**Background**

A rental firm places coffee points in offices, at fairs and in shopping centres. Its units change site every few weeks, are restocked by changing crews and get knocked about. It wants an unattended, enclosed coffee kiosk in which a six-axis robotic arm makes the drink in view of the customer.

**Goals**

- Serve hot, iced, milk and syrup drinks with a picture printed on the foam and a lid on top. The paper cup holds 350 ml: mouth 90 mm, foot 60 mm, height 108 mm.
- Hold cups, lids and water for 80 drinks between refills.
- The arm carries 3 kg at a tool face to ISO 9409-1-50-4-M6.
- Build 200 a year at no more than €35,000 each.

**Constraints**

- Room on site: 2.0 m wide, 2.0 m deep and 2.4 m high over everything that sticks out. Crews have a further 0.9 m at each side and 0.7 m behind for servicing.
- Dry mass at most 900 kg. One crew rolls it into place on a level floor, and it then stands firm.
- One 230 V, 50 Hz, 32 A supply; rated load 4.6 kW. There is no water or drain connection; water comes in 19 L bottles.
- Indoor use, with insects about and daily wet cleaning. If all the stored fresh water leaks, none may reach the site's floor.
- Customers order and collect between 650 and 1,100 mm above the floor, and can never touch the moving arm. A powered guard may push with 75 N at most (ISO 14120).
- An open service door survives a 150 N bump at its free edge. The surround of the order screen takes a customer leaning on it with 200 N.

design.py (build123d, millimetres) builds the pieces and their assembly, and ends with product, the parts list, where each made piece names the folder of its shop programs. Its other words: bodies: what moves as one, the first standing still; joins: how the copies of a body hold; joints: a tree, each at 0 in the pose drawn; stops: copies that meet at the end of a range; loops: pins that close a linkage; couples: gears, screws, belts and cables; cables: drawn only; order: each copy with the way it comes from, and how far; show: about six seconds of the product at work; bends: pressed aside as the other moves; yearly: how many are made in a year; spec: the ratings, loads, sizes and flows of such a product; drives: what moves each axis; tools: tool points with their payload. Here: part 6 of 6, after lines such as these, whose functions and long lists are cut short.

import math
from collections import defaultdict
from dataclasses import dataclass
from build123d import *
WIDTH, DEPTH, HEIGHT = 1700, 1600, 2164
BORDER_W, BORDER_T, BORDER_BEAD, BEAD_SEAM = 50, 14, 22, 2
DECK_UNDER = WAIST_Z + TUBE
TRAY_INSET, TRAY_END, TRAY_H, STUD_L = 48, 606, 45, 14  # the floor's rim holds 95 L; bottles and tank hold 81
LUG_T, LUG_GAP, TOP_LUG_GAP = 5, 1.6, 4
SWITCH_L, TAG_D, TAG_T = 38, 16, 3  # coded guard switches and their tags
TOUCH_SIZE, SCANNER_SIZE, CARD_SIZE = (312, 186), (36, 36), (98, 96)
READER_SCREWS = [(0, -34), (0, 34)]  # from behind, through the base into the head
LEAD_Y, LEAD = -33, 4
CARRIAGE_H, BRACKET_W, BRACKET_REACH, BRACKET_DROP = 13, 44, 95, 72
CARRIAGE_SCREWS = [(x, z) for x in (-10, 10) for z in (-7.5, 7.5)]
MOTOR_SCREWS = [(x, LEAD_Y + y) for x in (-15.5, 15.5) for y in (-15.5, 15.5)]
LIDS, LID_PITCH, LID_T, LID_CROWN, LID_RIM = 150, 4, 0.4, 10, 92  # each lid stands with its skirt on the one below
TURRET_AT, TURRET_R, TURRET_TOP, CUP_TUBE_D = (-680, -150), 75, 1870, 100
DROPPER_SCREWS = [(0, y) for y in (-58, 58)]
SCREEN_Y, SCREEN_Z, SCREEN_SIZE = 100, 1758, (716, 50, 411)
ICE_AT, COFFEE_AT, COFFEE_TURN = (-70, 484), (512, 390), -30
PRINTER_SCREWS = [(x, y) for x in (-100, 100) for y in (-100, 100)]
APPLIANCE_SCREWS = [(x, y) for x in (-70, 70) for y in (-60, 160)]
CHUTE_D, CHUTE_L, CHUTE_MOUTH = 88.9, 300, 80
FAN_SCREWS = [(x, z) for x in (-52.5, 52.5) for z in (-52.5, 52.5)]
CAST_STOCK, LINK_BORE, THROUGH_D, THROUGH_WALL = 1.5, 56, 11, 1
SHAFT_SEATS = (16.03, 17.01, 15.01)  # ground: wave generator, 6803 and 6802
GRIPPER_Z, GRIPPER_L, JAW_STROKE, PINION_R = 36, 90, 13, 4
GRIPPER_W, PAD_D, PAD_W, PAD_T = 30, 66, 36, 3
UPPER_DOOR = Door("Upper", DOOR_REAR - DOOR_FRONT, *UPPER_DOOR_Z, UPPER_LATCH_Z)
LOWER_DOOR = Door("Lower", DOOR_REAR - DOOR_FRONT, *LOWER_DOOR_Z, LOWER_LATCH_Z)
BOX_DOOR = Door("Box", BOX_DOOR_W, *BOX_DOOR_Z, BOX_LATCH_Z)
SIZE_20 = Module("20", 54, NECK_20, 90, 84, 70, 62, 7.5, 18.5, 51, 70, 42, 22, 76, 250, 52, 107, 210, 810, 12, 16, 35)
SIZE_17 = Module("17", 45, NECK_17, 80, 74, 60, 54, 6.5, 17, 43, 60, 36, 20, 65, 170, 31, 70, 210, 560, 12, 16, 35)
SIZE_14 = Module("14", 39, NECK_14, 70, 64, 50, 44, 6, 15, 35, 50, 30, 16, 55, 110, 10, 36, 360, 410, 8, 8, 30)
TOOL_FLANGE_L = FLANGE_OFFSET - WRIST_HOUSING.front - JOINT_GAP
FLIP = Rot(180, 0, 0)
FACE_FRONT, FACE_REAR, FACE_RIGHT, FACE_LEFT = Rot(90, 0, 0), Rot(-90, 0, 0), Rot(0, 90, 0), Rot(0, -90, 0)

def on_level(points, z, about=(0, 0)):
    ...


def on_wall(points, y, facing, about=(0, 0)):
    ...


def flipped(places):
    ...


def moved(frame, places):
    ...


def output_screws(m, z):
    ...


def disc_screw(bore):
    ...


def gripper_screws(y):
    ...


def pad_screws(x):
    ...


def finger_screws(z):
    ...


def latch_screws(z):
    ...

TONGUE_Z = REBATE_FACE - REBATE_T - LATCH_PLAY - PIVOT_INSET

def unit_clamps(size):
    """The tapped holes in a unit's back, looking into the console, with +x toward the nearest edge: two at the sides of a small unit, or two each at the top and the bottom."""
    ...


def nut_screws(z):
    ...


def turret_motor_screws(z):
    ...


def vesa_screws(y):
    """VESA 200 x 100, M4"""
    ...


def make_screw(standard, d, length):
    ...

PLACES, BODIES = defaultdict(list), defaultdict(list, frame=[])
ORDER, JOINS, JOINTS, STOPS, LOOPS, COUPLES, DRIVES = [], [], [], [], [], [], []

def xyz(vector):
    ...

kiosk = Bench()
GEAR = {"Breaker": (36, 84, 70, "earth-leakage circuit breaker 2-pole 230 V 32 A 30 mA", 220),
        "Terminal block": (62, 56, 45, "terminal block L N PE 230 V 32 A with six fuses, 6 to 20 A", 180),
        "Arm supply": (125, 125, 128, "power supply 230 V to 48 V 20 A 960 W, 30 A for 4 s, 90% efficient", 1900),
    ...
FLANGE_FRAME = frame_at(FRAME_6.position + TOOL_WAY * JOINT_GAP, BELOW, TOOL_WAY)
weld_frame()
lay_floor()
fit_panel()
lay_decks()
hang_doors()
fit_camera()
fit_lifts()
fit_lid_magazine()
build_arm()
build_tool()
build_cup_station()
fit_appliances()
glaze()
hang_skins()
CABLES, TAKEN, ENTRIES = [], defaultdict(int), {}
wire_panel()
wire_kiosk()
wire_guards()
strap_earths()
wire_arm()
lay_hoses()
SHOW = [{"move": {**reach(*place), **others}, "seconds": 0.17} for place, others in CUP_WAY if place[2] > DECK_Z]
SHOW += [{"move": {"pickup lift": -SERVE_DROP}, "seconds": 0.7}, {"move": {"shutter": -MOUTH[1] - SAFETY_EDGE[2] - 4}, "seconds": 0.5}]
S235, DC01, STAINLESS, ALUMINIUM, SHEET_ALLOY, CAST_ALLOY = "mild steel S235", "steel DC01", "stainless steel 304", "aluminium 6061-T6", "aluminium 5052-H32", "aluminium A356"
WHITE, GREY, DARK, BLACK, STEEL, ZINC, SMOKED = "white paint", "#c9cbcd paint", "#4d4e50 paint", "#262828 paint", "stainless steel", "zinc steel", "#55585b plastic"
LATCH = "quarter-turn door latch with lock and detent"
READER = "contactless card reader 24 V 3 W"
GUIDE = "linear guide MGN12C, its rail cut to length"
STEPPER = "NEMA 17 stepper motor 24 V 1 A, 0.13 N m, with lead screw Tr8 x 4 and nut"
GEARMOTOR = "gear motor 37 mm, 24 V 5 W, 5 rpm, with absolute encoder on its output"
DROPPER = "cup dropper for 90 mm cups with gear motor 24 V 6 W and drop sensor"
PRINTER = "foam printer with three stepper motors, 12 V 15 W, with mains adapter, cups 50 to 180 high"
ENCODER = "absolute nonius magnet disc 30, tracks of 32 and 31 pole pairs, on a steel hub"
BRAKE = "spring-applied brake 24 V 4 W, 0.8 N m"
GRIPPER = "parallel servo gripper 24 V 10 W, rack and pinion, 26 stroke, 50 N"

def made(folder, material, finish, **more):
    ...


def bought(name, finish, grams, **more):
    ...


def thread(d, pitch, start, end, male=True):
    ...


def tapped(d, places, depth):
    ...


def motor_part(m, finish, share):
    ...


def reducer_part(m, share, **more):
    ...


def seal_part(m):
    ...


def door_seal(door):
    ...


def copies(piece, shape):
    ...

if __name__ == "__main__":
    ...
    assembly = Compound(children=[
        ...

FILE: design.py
        *copies("Tapping screw 3.5x9.5", make_screw("TAPPING", 3.5, 9.5)),  # Tapping screw 3.5x9.5
        *copies("Tapping screw 4.8x13", make_screw("TAPPING", 4.8, 13)),  # Tapping screw 4.8x13
        *copies("Tapping screw 4.8x9.5", make_screw("TAPPING", 4.8, 9.5)),  # Tapping screw 4.8x9.5
    ])

product = {
    "name": "Robotic arm coffee kiosk",
    "yearly": 200,
    "pieces": {
        "Edge ring": made("edge_ring", S235, DARK),
        "Waist ring": made("waist_ring", S235, DARK),
        "Head ring": made("head_ring", S235, DARK),
        "Cross rail": made("cross_rail", S235, DARK),
        "Caster rail": made("caster_rail", S235, DARK),
        "Cable hanger": made("cable_hanger", S235, DARK),
        "Frame boss": made("frame_boss", S235, DARK),
        "Stiffener": made("stiffener", S235, DARK),
        "Lower post": made("lower_post", S235, DARK),
        "Upper post": made("upper_post", S235, DARK),
        "Top post": made("top_post", S235, DARK),
        "Sill rail": made("sill_rail", S235, DARK),
        "Caster plate": made("caster_plate", S235, DARK),
        "Arm plate": made("arm_plate", S235, DARK),
        "Pivot lug": made("pivot_lug", S235, DARK),
        "Upper rebate": made("upper_rebate", S235, DARK),
        "Lower rebate": made("lower_rebate", S235, DARK),
        "Foam tape": bought("structural acrylic foam tape 25 x 2, 800 long", "#77797b plastic", 30, material="foam"),
        "Side tape": bought("structural acrylic foam tape 25 x 2, 6100 long", "#77797b plastic", 230, material="foam"),
        "Packer": bought("self-adhesive packing shim 60 x 14 x 2, chosen from 1 to 4 thick", "white plastic", 2, material="PA6"),
        "Caster": bought("levelling caster, wheel 75, 750 kg", "black plastic", 1700),
        "Floor pan": made("floor_pan", DC01, DARK),
        "Tray rim": made("tray_rim", S235, DARK),
        "Tray end": made("tray_end", S235, DARK),
        "Tray drain": bought("tank drain M22 x 1.5 with gasket and screw cap", "black plastic", 15, threads=[thread(22, 1.5, 0, -20)]),
        "Weld stud": bought("weld stud M5 x 14 on a plate of 25, with a ring projection for tight joints", "steel", 8, material=S235, threads=[thread(5, 0.8, 1, STUD_L)]),
        "Worktop": made("worktop", STAINLESS, "#55585b steel"),
        "Ceiling": made("ceiling", DC01, DARK),
        "Roof": made("roof", DC01, WHITE),
        "Antenna": bought("4G puck antenna 80 x 15, M12 x 1 stud, with gasket and 3 m coaxial lead", "white plastic", 160, threads=[thread(12, 1, 0, -14)]),
        "Front skin": made("front_skin", DC01, WHITE),
        "Fascia": made("fascia", DC01, WHITE),
        "Right skin": made("right_skin", DC01, WHITE),
        "Left skin": made("left_skin", DC01, WHITE),
        "Rear skin": made("rear_skin", DC01, WHITE),
        "Rear lining": made("rear_lining", DC01, DARK),
        "Insect screen": bought("insect screen 316 x 250, stainless mesh of 1 mm, 70% open, with self-adhesive rim", "#38393a steel", 60),
        "Ice duct": bought("self-adhesive soft foam strip 14 x 13, 1100 long, squeezed to 9.5", "black rubber", 10, material="foam"),
        "Box collar": bought("self-adhesive soft foam strip 16 x 36, 2800 long, squeezed to 26", "black rubber", 80, material="foam"),
        "Window": made("window", "acrylic", "clear"),
        "Glazing channel": bought("glazing channel 14 x 17 for an 8 mm pane, 2390 long", "black rubber", 350, material="rubber EPDM"),
        "End channel": bought("glazing channel 14 x 17 for an 8 mm pane, 867 long", "black rubber", 130, material="rubber EPDM"),
        "Glazing clip": made("glazing_clip", STAINLESS, "#55585b steel"),
        "Light border": bought("silicone LED neon strip 24 V 48 W, cyan, self-adhesive", "#a6f2f4 plastic", 2600, material="silicone"),
        "Upper door": made("upper_door", DC01, WHITE),
        "Door lining": made("door_lining", DC01, DARK),
        "Lower door": made("lower_door", DC01, WHITE),
        "Box door": made("box_door", DC01, WHITE),
        "Upper stile": made("upper_stile", S235, WHITE),
        "Lower stile": made("lower_stile", S235, WHITE),
        "Door rail": made("door_rail", S235, WHITE),
        "Box rail": made("box_rail", S235, WHITE),
        "Upper seal": door_seal(UPPER_DOOR),
        "Lower seal": door_seal(LOWER_DOOR),
        "Box seal": door_seal(BOX_DOOR),
        "Latch": bought(LATCH, "black plastic", 110, threads=tapped(4, latch_screws(0), 6.5)),
        "Latch handle": bought(LATCH, "black plastic", 90, threads=tapped(6, [Pos(0, 0, TONGUE_Z - 2.9) * FLIP], 12)),
        "Stay lug": made("stay_lug", S235, WHITE),
        "Door stop": made("door_stop", S235, DARK),
        "Door stay": made("door_stay", STAINLESS, STEEL),
        "Shoulder screw": bought("hardened shoulder screw 6 x 4, M5 x 5", "blackened steel", 4, threads=[thread(5, 0.8, 0, -LUG_T)]),
        "Long shoulder screw": bought("hardened shoulder screw 6 x 8, M5 x 5", "blackened steel", 5, threads=[thread(5, 0.8, 0, -LUG_T)]),
        "Latch tongue": made("latch_tongue", STAINLESS, "stainless steel"),
        "Console hood": made("console_hood", DC01, WHITE),
        "Console cheek": made("console_cheek", ALUMINIUM, WHITE),
        "Left console cheek": made("left_console_cheek", ALUMINIUM, WHITE),
        "Console back": made("console_back", S235, WHITE),
        "Touch screen": bought("13.3-inch touch screen 24 V 10 W, panel mount", "black plastic", 1100, threads=tapped(4, unit_clamps(TOUCH_SIZE), 7)),
        "Scanner": bought("QR code scanner 5 V 1 W, panel mount", "black plastic", 40, threads=tapped(4, unit_clamps(SCANNER_SIZE), 7)),
        "Card reader": bought("chip card reader 24 V 5 W, panel mount, with removal switch", "#3c3c3c plastic", 300, threads=tapped(4, unit_clamps(CARD_SIZE), 7)),
        "Unit clamp": made("unit_clamp", S235, ZINC),
        "Reader base": bought(READER, "black plastic", 200),
        "Reader head": bought(READER, "#d8ee6e plastic", 150, threads=tapped(5, on_wall(READER_SCREWS, -22, FACE_REAR), 10)),
        "Hatch bezel": made("hatch_bezel", "acetal (POM)", "white plastic"),
        "Hatch liner": made("hatch_liner", SHEET_ALLOY, "#6e6e6e paint"),
        "Right shutter guide": made("right_shutter_guide", "HDPE", "white plastic"),
        "Left shutter guide": made("left_shutter_guide", "HDPE", "white plastic"),
        "Shutter": made("shutter", DC01, "#dcdde0 paint"),
        "Drive pin": made("drive_pin", S235, "#dcdde0 paint"),
        "Safety edge": bought("safety edge 8 x 20, 222 long, 24 V 8.2 kilohm, trips at 25 N, 12 overtravel", "black rubber", 35, material="rubber EPDM"),
        "Switch bracket": made("switch_bracket", STAINLESS, STEEL),
        "Pickup bay": made("pickup_bay", STAINLESS, STEEL),
        "Bay floor": made("bay_floor", STAINLESS, STEEL),
        "Lift column": made("lift_column", S235, ZINC),
        "Lid column": made("lid_column", S235, ZINC),
        "Lift bracket": made("lift_bracket", S235, ZINC),
        "Guide rail": bought(GUIDE, "steel", 250),
        "Long guide rail": bought(GUIDE, "steel", 430),
        "Carriage": bought(GUIDE, "steel", 34, threads=tapped(3, on_wall(CARRIAGE_SCREWS, -CARRIAGE_H, FACE_FRONT), 4)),
        "Lift motor": bought(STEPPER, "black paint", 170, threads=tapped(3, on_level(MOTOR_SCREWS, 0, (0, -LEAD_Y)), 4.5)),
        "Lead screw": bought(STEPPER, "stainless steel", 150),
        "Long lead screw": bought(STEPPER, "stainless steel", 250),
        "Lead nut": bought(STEPPER, "brass", 12, threads=tapped(3, moved(Pos(0, -LEAD_Y, 0), nut_screws(0)), 3.5)),
        "Platform arm": made("platform_arm", STAINLESS, STEEL),
        "Platform": made("platform", STAINLESS, STEEL),
        "Lid pusher": made("lid_pusher", STAINLESS, STEEL),
        "Pusher stem": made("pusher_stem", STAINLESS, STEEL),
        "Platform rest": made("platform_rest", STAINLESS, STEEL),
        "Cup seat": made("cup_seat", STAINLESS, STEEL),
        "Lid collar": made("lid_collar", STAINLESS, STEEL),
        "Lid tube": made("lid_tube", STAINLESS, STEEL),
        "Lid flange": made("lid_flange", STAINLESS, STEEL),
        "Stripper lip": made("stripper_lip", "silicone", "#3c3c3c rubber"),
        "Stripper clamp": made("stripper_clamp", STAINLESS, STEEL),
        "Sensor bracket": made("sensor_bracket", STAINLESS, STEEL),
        "Lid sensor": bought("laser photoelectric sensor M12 with background suppression, spot 0.5, range 100, 24 V 0.5 W", "stainless steel", 25, threads=[thread(12, 1, -7, 38)]),
        "Lid stack": bought(f"{LIDS} nested cup lids, 90 mm", "black plastic", 3 * LIDS, prop=True),
        "Station cheek": made("station_cheek", DC01, BLACK),
        "Station face": made("station_face", DC01, BLACK),
        "Station back": made("station_back", DC01, BLACK),
        "Station top": made("station_top", "acetal (POM)", "#c8c8c8 plastic"),
        "Turret motor": bought(GEARMOTOR, "steel", 200, threads=tapped(3, moved(Pos(-TURRET_AT[0], -TURRET_AT[1], 0), turret_motor_screws(0)), 6)),
        "Turret shaft": bought(GEARMOTOR, "steel", 10),
        "Turret hub": made("turret_hub", ALUMINIUM, "aluminium"),
        "Turret disc": made("turret_disc", SHEET_ALLOY, DARK),
        "Turret spider": made("turret_spider", SHEET_ALLOY, DARK),
        "Cup tube": made("cup_tube", "copolyester", SMOKED),
        "Dropper": bought(DROPPER, "black plastic", 420, threads=tapped(4, flipped(on_level(DROPPER_SCREWS, 0)), 10)),
        "Dropper ring": bought(DROPPER, "white plastic", 40),
        "Cup stack": bought("10 nested paper cups, 350 ml", "white paper", 110, prop=True),
        "Cup": bought("paper cup, 350 ml", "white paper", 11, prop=True),
        "Cup lid": bought("cup lid, 90 mm", "black plastic", 3, prop=True, material="PP"),
        "Printer": bought(PRINTER, "#1c1c1a plastic", 9400, threads=tapped(5, flipped(on_level(PRINTER_SCREWS, 0)), 10)),
        "Printer top": bought(PRINTER, "white plastic", 600),
        "Printer tray": bought(PRINTER, "#55585b plastic", 300),
        "Printer gantry": bought(PRINTER, "steel", 500),
        "Printer head": bought(PRINTER, "black plastic", 200),
        "Ice maker": bought("dispensing ice maker 230 V 450 W, 120 kg a day, 3.2 kg store, air-cooled through its back", "#55585b paint", 45000, threads=tapped(5, flipped(on_level(APPLIANCE_SCREWS, 0)), 10)),
        "Coffee machine": bought("bean-to-cup coffee machine 230 V 2700 W with thermostat and thermal fuse, 1000 g hopper, self-rinsing milk line", "#55585b plastic", 24000, threads=tapped(5, flipped(on_level(APPLIANCE_SCREWS, 0)), 10)),
        "Screen": bought("32-inch screen 230 V 50 W", "#4a3528 plastic", 7000, threads=tapped(4, vesa_screws(SCREEN_SIZE[1]), 10)),
        "Screen hanger": made("screen_hanger", S235, DARK),
        "Chute": made("chute", STAINLESS, STEEL),
        "Chute flange": made("chute_flange", STAINLESS, STEEL),
        "Spout plate": made("spout_plate", STAINLESS, STEEL),
        "Spout": bought("bulkhead spout M12 x 1, push-fit for a 9.5 mm hose", "#55585b plastic", 8, threads=[thread(12, 1, 0, -12)]),
        "Waste sensor": bought("ultrasonic level sensor M12, range 25 to 400, 24 V 0.6 W", "stainless steel", 25, threads=[thread(12, 1, -7, 38)]),
        "Plinth": made("plinth", S235, DARK),
        "Supply plinth": made("supply_plinth", S235, DARK),
        "Canister shelf": made("canister_shelf", S235, DARK),
        "Syrup stand": made("syrup_stand", STAINLESS, STEEL),
        "Drip tray": bought("stainless dish 112 x 12", "stainless steel", 90),
        "Nozzle": bought("syrup nozzle M8 x 1 with check valve, push-fit for a 6 mm hose", "black plastic", 4, threads=[thread(8, 1, 0, -10)]),
        "Nozzle nut": bought("lock nut M8 x 1", "stainless steel", 3, threads=[thread(8, 1, 0, 4, False)]),
        "Grommet": bought("grommet for a 40 mm hole, bore 34", "black rubber", 5, material="rubber EPDM"),
        "Hose grommet": bought("membrane grommet for a 40 mm hole, pierced for four 6 mm hoses", "black rubber", 7, material="rubber EPDM"),
        "Photocell": bought("photoelectric sensor M12 with background suppression, range 230, 24 V 0.5 W", "stainless steel", 25, threads=[thread(12, 1, -7, 38)]),
        "Photocell nut": bought("lock nut M12 x 1", "stainless steel", 4, threads=[thread(12, 1, 0, 4, False)]),
        "Rinser": bought("jug rinser with solenoid valve 24 V 5 W", "stainless steel", 450, threads=[thread(22, 1.5, 0, -40)]),
        "Syrup pumps": bought("four-channel peristaltic pump 24 V 4 x 10 W", "#55585b plastic", 2400, threads=tapped(5, on_level([(0, -80), (0, 80)], 0), 10)),
        "Water pump": bought("diaphragm water pump 24 V 40 W, 4 L a minute, with 3 bar pressure switch and four-way push-fit manifold", "black plastic", 1100),
        "Fill valve": bought("solenoid valve for drinking water, normally closed, 24 V 5 W, push-fit 6.35, on its bracket", "black plastic", 130),
        "Refrigerator": bought("milk refrigerator 40 L 230 V 70 W", "#38393a paint", 18000),
        "Milk probe": bought("temperature probe 6 x 100, 0.2 K, with RS-485 transmitter, 24 V 0.2 W", "stainless steel", 40),
        "Water bottle": bought("19 L water bottle with dip-tube cap and air filter, empty", "#8fc4e8 plastic", 750, prop=True),
        "Syrup canister": bought("5 L syrup canister with dip-tube cap and air filter, empty", "white plastic", 220, prop=True),
        "Buffer tank": bought("5 L buffer tank with cap, overflow, and high and low level switches 24 V", "white plastic", 450),
        "Leak sensor": bought("water leak sensor with break contact, trips at 1 mm, self-adhesive, 24 V 0.5 W", "white plastic", 40),
        "Waste bin": bought("50 L waste bin", "#55585b plastic", 2100),
        "Stop button": bought("emergency stop button 22 mm, two break contacts 24 V", "red plastic", 60, threads=[thread(22, 1.5, 0, -18)]),
        "Reset switch": bought("key switch 22 mm with spring return, one make contact 24 V", "stainless steel", 60, threads=[thread(22, 1.5, 0, -18)]),
        "Mode switch": bought("key switch 22 mm, run and service, two changeover contacts 24 V", "stainless steel", 70, threads=[thread(22, 1.5, 0, -18)]),
        "Service pendant": bought("service pendant 24 V 1 W with three-position enabling switch, stop button, jog and brake-release keys and a 3 m coiled lead", "#d9b310 plastic", 450),
        "Pot magnet": bought("neodymium pot magnet 25 x 7, 180 N", ZINC, 25),
        "Guard switch": bought("coded RFID safety switch M12, PL e, two monitored outputs, range 5, 24 V 0.5 W", "#d9b310 plastic", 25, threads=[thread(12, 1, 0, -SWITCH_L)]),
        "Guard tag": bought("coded tag 16 x 3 for mounting on metal, self-adhesive", "#d9b310 plastic", 1),
        "Mains gland": bought("cable gland M22 x 1.5 for a 14 mm cord", "black plastic", 20, threads=[thread(22, 1.5, 0, -12)]),
        "Lock nut": bought("lock nut M22 x 1.5", "black plastic", 4, threads=[thread(22, 1.5, 0, 5, False)]),
        "Sensor": bought("inductive sensor M5, range 2.5, 24 V 0.2 W", "stainless steel", 6, threads=[thread(5, 0.5, 0, -28)]),
        "Sensor nut": bought("lock nut M5 x 0.5", "stainless steel", 0.4, threads=[thread(5, 0.5, 0, 2.5, False)]),
        "Earth stud": bought("earth stud M6 x 16 on a weld plate, with ring lug, lock washer and nut", "steel", 7, material=S235),
        "Camera": bought("dome camera 24 V 4 W", "#77797b plastic", 300),
        "Fan": bought("fan 120 x 25, 24 V 4 W, 130 m3 an hour, with finger guard", "black plastic", 160, threads=tapped(4, on_wall(FAN_SCREWS, 0, FACE_REAR), 10)),
        "Fan guard": bought("fan guard 120 with stainless insect mesh of 1 mm", "#c9cbcd plastic", 40),
        "Electrical panel": made("electrical_panel", DC01, GREY),
        "Box side": made("box_side", DC01, GREY),
        "Box rebate": made("box_rebate", S235, GREY),
        "Box lug": made("box_lug", S235, GREY),
        "Cable entry": bought("snap-in membrane cable entry 570 x 38, IP54", "#c9cbcd rubber", 150, material="TPE"),
        "Top-hat rail": bought("top-hat rail 35 x 7.5 x 540", "zinc steel", 190),
        "Breaker": bought(GEAR["Breaker"][3] + ", with rail clip", "#c9cbcd plastic", GEAR["Breaker"][4]),
        "Terminal block": bought(GEAR["Terminal block"][3] + ", with rail clip", "#c9cbcd plastic", GEAR["Terminal block"][4]),
        "Arm supply": bought(GEAR["Arm supply"][3] + ", with rail clip", "#c9cbcd plastic", GEAR["Arm supply"][4]),
        "Arm breaker": bought(GEAR["Arm breaker"][3] + ", with rail clip", "#c9cbcd plastic", GEAR["Arm breaker"][4]),
        "Control supply": bought(GEAR["Control supply"][3] + ", with rail clip", "#c9cbcd plastic", GEAR["Control supply"][4]),
        "Fuse block": bought(GEAR["Fuse block"][3] + ", with rail clip", "#c9cbcd plastic", GEAR["Fuse block"][4]),
        "End clamp": bought(GEAR["End clamp"][3] + ", with rail clip", "#c9cbcd plastic", GEAR["End clamp"][4]),
        "Safety relay": bought(GEAR["Safety relay"][3] + ", with rail clip", "#c9cbcd plastic", GEAR["Safety relay"][4]),
        "Contactor": bought(GEAR["Contactor"][3] + ", with rail clip", "#c9cbcd plastic", GEAR["Contactor"][4]),
        "Arm controller": bought(GEAR["Arm controller"][3] + ", with rail clip", "#c9cbcd plastic", GEAR["Arm controller"][4]),
        "Computer": bought(GEAR["Computer"][3] + ", with rail clip", "#c9cbcd plastic", GEAR["Computer"][4]),
        "Router": bought(GEAR["Router"][3] + ", with rail clip", "#c9cbcd plastic", GEAR["Router"][4]),
        "Stepper driver": bought(GEAR["Stepper driver"][3] + ", with rail clip", "#c9cbcd plastic", GEAR["Stepper driver"][4]),
        "Station board": made("station_board", "FR4", "green"),
        "Arm base": made("arm_base", ALUMINIUM, WHITE),
        "Foot gasket": made("foot_gasket", "silicone", "#3c3c3c rubber"),
        "Foot cover": made("foot_cover", STAINLESS, STEEL),
        "Base housing": made("base_housing", CAST_ALLOY, WHITE),
        "Shoulder housing": made("shoulder_housing", CAST_ALLOY, WHITE),
        "Elbow housing": made("elbow_housing", CAST_ALLOY, WHITE),
        "Wrist housing": made("wrist_housing", CAST_ALLOY, WHITE),
        "Elbow": made("elbow", CAST_ALLOY, WHITE),
        "Upper arm tube": made("upper_arm_tube", ALUMINIUM, WHITE),
        "Forearm tube": made("forearm_tube", ALUMINIUM, WHITE),
        "Band 99": made("band_99", "rubber EPDM", "#3c3c3c rubber"),
        "Band 83": made("band_83", "rubber EPDM", "#3c3c3c rubber"),
        "Band 72": made("band_72", "rubber EPDM", "#3c3c3c rubber"),
        "Cap 20": made("cap_20", "ABS", "white plastic"),
        "Motor housing 20": made("motor_housing_20", ALUMINIUM, "aluminium"),
        "Bearing plate 20": made("bearing_plate_20", ALUMINIUM, "aluminium"),
        "Output flange 20": made("output_flange_20", ALUMINIUM, "aluminium"),
        "Rotor shaft 20": made("rotor_shaft_20", "steel C45", "steel"),
        "Through tube 20": made("through_tube_20", STAINLESS, STEEL),
        "Stator 20": motor_part(SIZE_20, "copper", 0.78),
        "Rotor 20": motor_part(SIZE_20, "blackened steel", 0.22),
        "Flexspline 20": reducer_part(SIZE_20, 0.13),
        "Circular spline 20": reducer_part(SIZE_20, 0.1),
        "Wave generator 20": reducer_part(SIZE_20, 0.1),
        "Output bearing outer 20": reducer_part(SIZE_20, 0.4),
        "Output bearing inner 20": reducer_part(SIZE_20, 0.27, threads=tapped(3, output_screws(SIZE_20, SIZE_20.bearing_top), 9)),
        "Seal 20": seal_part(SIZE_20),
        "Cap 17": made("cap_17", "ABS", "white plastic"),
        "Motor housing 17": made("motor_housing_17", ALUMINIUM, "aluminium"),
        "Bearing plate 17": made("bearing_plate_17", ALUMINIUM, "aluminium"),
        "Output flange 17": made("output_flange_17", ALUMINIUM, "aluminium"),
        "Rotor shaft 17": made("rotor_shaft_17", "steel C45", "steel"),
        "Through tube 17": made("through_tube_17", STAINLESS, STEEL),
        "Stator 17": motor_part(SIZE_17, "copper", 0.78),
        "Rotor 17": motor_part(SIZE_17, "blackened steel", 0.22),
        "Flexspline 17": reducer_part(SIZE_17, 0.13),
        "Circular spline 17": reducer_part(SIZE_17, 0.1),
        "Wave generator 17": reducer_part(SIZE_17, 0.1),
        "Output bearing outer 17": reducer_part(SIZE_17, 0.4),
        "Output bearing inner 17": reducer_part(SIZE_17, 0.27, threads=tapped(3, output_screws(SIZE_17, SIZE_17.bearing_top), 9)),
        "Seal 17": seal_part(SIZE_17),
        "Cap 14": made("cap_14", "ABS", "white plastic"),
        "Motor housing 14": made("motor_housing_14", ALUMINIUM, "aluminium"),
        "Bearing plate 14": made("bearing_plate_14", ALUMINIUM, "aluminium"),
        "Output flange 14": made("output_flange_14", ALUMINIUM, "aluminium"),
        "Rotor shaft 14": made("rotor_shaft_14", "steel C45", "steel"),
        "Through tube 14": made("through_tube_14", STAINLESS, STEEL),
        "Stator 14": motor_part(SIZE_14, "copper", 0.78),
        "Rotor 14": motor_part(SIZE_14, "blackened steel", 0.22),
        "Flexspline 14": reducer_part(SIZE_14, 0.13),
        "Circular spline 14": reducer_part(SIZE_14, 0.1),
        "Wave generator 14": reducer_part(SIZE_14, 0.1),
        "Output bearing outer 14": reducer_part(SIZE_14, 0.4),
        "Output bearing inner 14": reducer_part(SIZE_14, 0.27, threads=tapped(3, output_screws(SIZE_14, SIZE_14.bearing_top), 9)),
        "Seal 14": seal_part(SIZE_14),
        "Front bearing inner": {"bought": "BEARING 6803"},
        "Front bearing outer": {"bought": "BEARING 6803"},
        "Rear bearing inner": {"bought": "BEARING 6802"},
        "Rear bearing outer": {"bought": "BEARING 6802"},
        "Wave spring": bought("wave spring washer 22 x 25.6 x 0.25, 2.4 high when free, 35 N at 1.2", "steel", 0.3, material="spring steel", flexible=True),
        "Brake": bought(BRAKE, "blackened steel", 70),
        "Brake disc": bought(BRAKE, "steel", 8),
        "Brake hub": bought(BRAKE, "steel", 10),
        "Lead grommet": bought("sleeve grommet 5 x 3.6 x 9.5", "black rubber", 0.1, material="silicone"),
        "Motor encoder ring": bought(ENCODER + ", bore 15", "blackened steel", 10, threads=tapped(3, [disc_screw(SHAFT_SEATS[2])], 3)),
        "Output encoder ring": bought(ENCODER + ", bore 11", "blackened steel", 9, threads=tapped(3, [disc_screw(THROUGH_D)], 3)),
        "Control board": made("control_board", "FR4", "green"),
        "Power board": made("power_board", "FR4", "green"),
        "Tail bush": made("tail_bush", "acetal (POM)", "white plastic"),
        "Bus plug": bought("keyed right-angle plug and socket, 48 V, two poles of 30 A and two for CAN, self-adhesive", "#d9b310 plastic", 4),
        "Plug pad": bought("double-sided foam pad 12 x 22 x 3", "#77797b plastic", 0.2, material="foam"),
        "Standoff 16": bought("hexagon standoff M3 x 16, male-female", "brass", 3, threads=[thread(3, 0.5, 0, -8), thread(3, 0.5, 16, 10, False)]),
        "Standoff 10": bought("hexagon standoff M3 x 10, male-female", "brass", 2, threads=[thread(3, 0.5, 0, -6), thread(3, 0.5, 10, 4, False)]),
        "Tool flange": made("tool_flange", ALUMINIUM, "aluminium"),
        "Tool adapter": made("tool_adapter", ALUMINIUM, "aluminium"),
        "Tool socket M8x9": bought("M8 panel socket, 8 poles, 24 V 1.5 A", "steel", 6, threads=[thread(8, 1, 0, -9)]),
        "Cup holder": made("cup_holder", SHEET_ALLOY, "aluminium"),
        "Gripper": bought(GRIPPER, "#38393a paint", 360, threads=tapped(3, moved(Pos(0, 0, -GRIPPER_Z), gripper_screws(0)) + pad_screws(GRIPPER_W / 2), 7)),
        "Jaw": bought(GRIPPER, "steel", 20, threads=tapped(3, finger_screws(0), 8)),
        "Gripper pinion": bought(GRIPPER, "steel", 2.5),
        "Finger": made("finger", SHEET_ALLOY, "aluminium"),
        "Other finger": made("other_finger", SHEET_ALLOY, "aluminium"),
        "Finger sleeve": made("finger_sleeve", "silicone", "#3c3c3c rubber"),
        "Lid pad": made("lid_pad", STAINLESS, STEEL),
        "Nylon nut M5": {"bought": "ISO7040 M5"},
        "Nut M3": {"bought": "ISO4032 M3"},
        "Nylon washer": {"bought": "NYLON M6"},
        "Button screw M3x6": {"bought": "ISO7380 M3x6"},
        "Button screw M3x8": {"bought": "ISO7380 M3x8"},
        "Button screw M4x10": {"bought": "ISO7380 M4x10"},
        "Button screw M4x16": {"bought": "ISO7380 M4x16"},
        "Button screw M4x8": {"bought": "ISO7380 M4x8"},
        "Button screw M4x6": {"bought": "ISO7380 M4x6"},
        "Button screw M5x10": {"bought": "ISO7380 M5x10"},
        "Button screw M5x12": {"bought": "ISO7380 M5x12"},
        "Button screw M5x30": {"bought": "ISO7380 M5x30"},
        "Button screw M5x8": {"bought": "ISO7380 M5x8"},
        "Button screw M6x10": {"bought": "ISO7380 M6x10"},
        "Button screw M6x16": {"bought": "ISO7380 M6x16"},
        "Countersunk screw M3x10": {"bought": "ISO10642 M3x10"},
        "Countersunk screw M3x14": {"bought": "ISO10642 M3x14"},
        "Countersunk screw M3x8": {"bought": "ISO10642 M3x8"},
        "Dowel 3x8": {"bought": "ISO2338 3x8"},
        "Dowel 5x16": {"bought": "ISO2338 5x16"},
        "Dowel 6x16": {"bought": "ISO2338 6x16"},
        "Pan screw M3x6": {"bought": "ISO7045 M3x6"},
        "Screw M3x20": {"bought": "ISO4762 M3x20"},
        "Screw M3x30": {"bought": "ISO4762 M3x30"},
        "Screw M3x35": {"bought": "ISO4762 M3x35"},
        "Screw M3x6": {"bought": "ISO4762 M3x6"},
        "Screw M3x8": {"bought": "ISO4762 M3x8"},
        "Screw M6x25": {"bought": "ISO4762 M6x25"},
        "Screw M8x16": {"bought": "ISO4762 M8x16"},
        "Set screw M3x3": {"bought": "ISO4026 M3x3"},
        "Set screw M4x6": {"bought": "ISO4026 M4x6"},
        "Tapping screw 3.5x13": {"bought": "TAPPING 3.5x13"},
        "Tapping screw 3.5x16": {"bought": "TAPPING 3.5x16"},
        "Tapping screw 3.5x19": {"bought": "TAPPING 3.5x19"},
        "Tapping screw 3.5x9.5": {"bought": "TAPPING 3.5x9.5"},
        "Tapping screw 4.8x13": {"bought": "TAPPING 4.8x13"},
        "Tapping screw 4.8x9.5": {"bought": "TAPPING 4.8x9.5"},
    },
    "bodies": dict(BODIES),
    "joins": JOINS,
    "joints": JOINTS,
    "stops": STOPS,
    "loops": LOOPS,
    "couples": COUPLES,
    "bends": [["Stripper lip-1", "Lid stack-1"]],
    "drives": DRIVES,
    "tools": [{"on": "Tool flange-1", "at": xyz((FLANGE_FRAME * Pos(0, 0, TOOL_FLANGE_L)).position), "payload_kg": 3}],
    # All switchgear is in the closed box, behind its own locked door in the rear wall. 230 V 32 A: cord (wired to the site's isolator), gland, earth-leakage breaker, first terminal block;
    #   from there, on 6 A fuses, both supplies, refrigerator and screen. Box, frame, worktop, skins and all five doors each have an earth stud of their own.
    # 230 V through the first pair of contactors: second terminal block, to coffee machine (12 A, fuse 16 A), ice maker and printer (6 A each).
    # 48 V 20 A, 30 A for 4 s: arm supply, 20 A breaker, second pair of contactors, arm controller, and red and black cores of 2.5 mm2 through every hollow joint.
    #   They pass from ring lug to ring lug on the power boards' two posts, so a board bears only its own motor: 5.2, 3.5 or 2.3 A rated (20.8 A in all), 10.7, 7.9 or 8.3 A peak.
    #   The controller shares out 750 W, peaks included, which keeps the kiosk within 4.6 kW. Each motor's three leads plug into the half bridges; each bridge has a shunt and an amplifier (0.1 V an ampere about 1.65 V).
    #   Each control board makes 24 V 0.6 A, 5 V and 3.3 V, reads both encoder discs, and switches its brake (24 V 0.17 A, short red lead).
    #   CAN runs in the grey pair and ends in 120 ohms at the last joint, whose 24 V and CAN go on to the tool socket and the gripper.
    # 24 V 20 A, always on (2.9 A): first fuse block, to safety controller, computer and router, whose coaxial lead runs to the antenna on the roof.
    #   The computer feeds and reads touch screen, scanner, both card readers, camera and milk probe, and commands screen, appliances, arm controller and board.
    #   Milk over 5 C for 30 minutes, or a probe that is silent, takes all milk drinks off sale and calls the attendant; only a refill lifts that lock.
    # 24 V through the second pair of contactors (12 A at most): second fuse block, to three stepper drivers (one cable to each lift) and the station board (fuse 10 A).
    #   Board outputs: filling pump 1.7 A, pressure pump 1.7 A, fill valve, light border 2 A, four syrup pumps, rinser valve, dropper, turret, both fans.
    #   Each has a time-lag fuse on the board: 3 A for the water pumps and the light, 1 A for the others, and 1 A for the sensors' supply.
    #   Board inputs: three home sensors, lid sensor, drop sensor, turret encoder, tank high and low, waste level.
    #   The pressure pump runs only during a draw, for 20 s at most, and not once the tank's low switch has dropped. Filling pump and valve each stop at the high switch, or after 90 s.
    # Stop: the button on the left wall, the four coded door switches and the leak sensor in the floor's tray go to the safety controller. It drops all four contactors and reads their mirror contacts:
    #   arm, lifts, turret, dropper, pumps, valve, printer, coffee machine and ice maker stand, and the joints' brakes close by their springs. Only the reset key starts them again.
    # Service: with the mode key turned, sales stop and the contactors stay in with the doors open, so that the coffee machine can be cleaned; both stop buttons and the leak sensor still drop them.
    #   Arm and lifts are then held by their safe stops, and the computer runs no pump, turret, dropper or printer. Only while the pendant's three-position enabling switch is held
    #   do its keys prime a line, jog a lift or the turret, move the arm at a safely limited 250 mm/s, or release the brake of one joint.
    # Hatch: while the shutter's coded switch is open, the safety controller holds the arm in its safe stop and takes the torque off the pickup lift.
    "cables": CABLES,
    "order": ORDER,
    "show": SHOW,
    "spec": {"size": [WIDTH + 2 * BORDER_T, None, HEIGHT], "grams": 700000, "volts": 230, "watts": 4600,
             # The chute's way to the bin; all other water, milk and syrup run in the bought hoses that "cables" lists
             "flows": [{"of": "water", "bar": 0, "in": [*COFFEE_AT, DECK_UNDER - 10], "out": [*COFFEE_AT, DECK_UNDER - CHUTE_L + 10], "bore": CHUTE_MOUTH - 10}]},
}
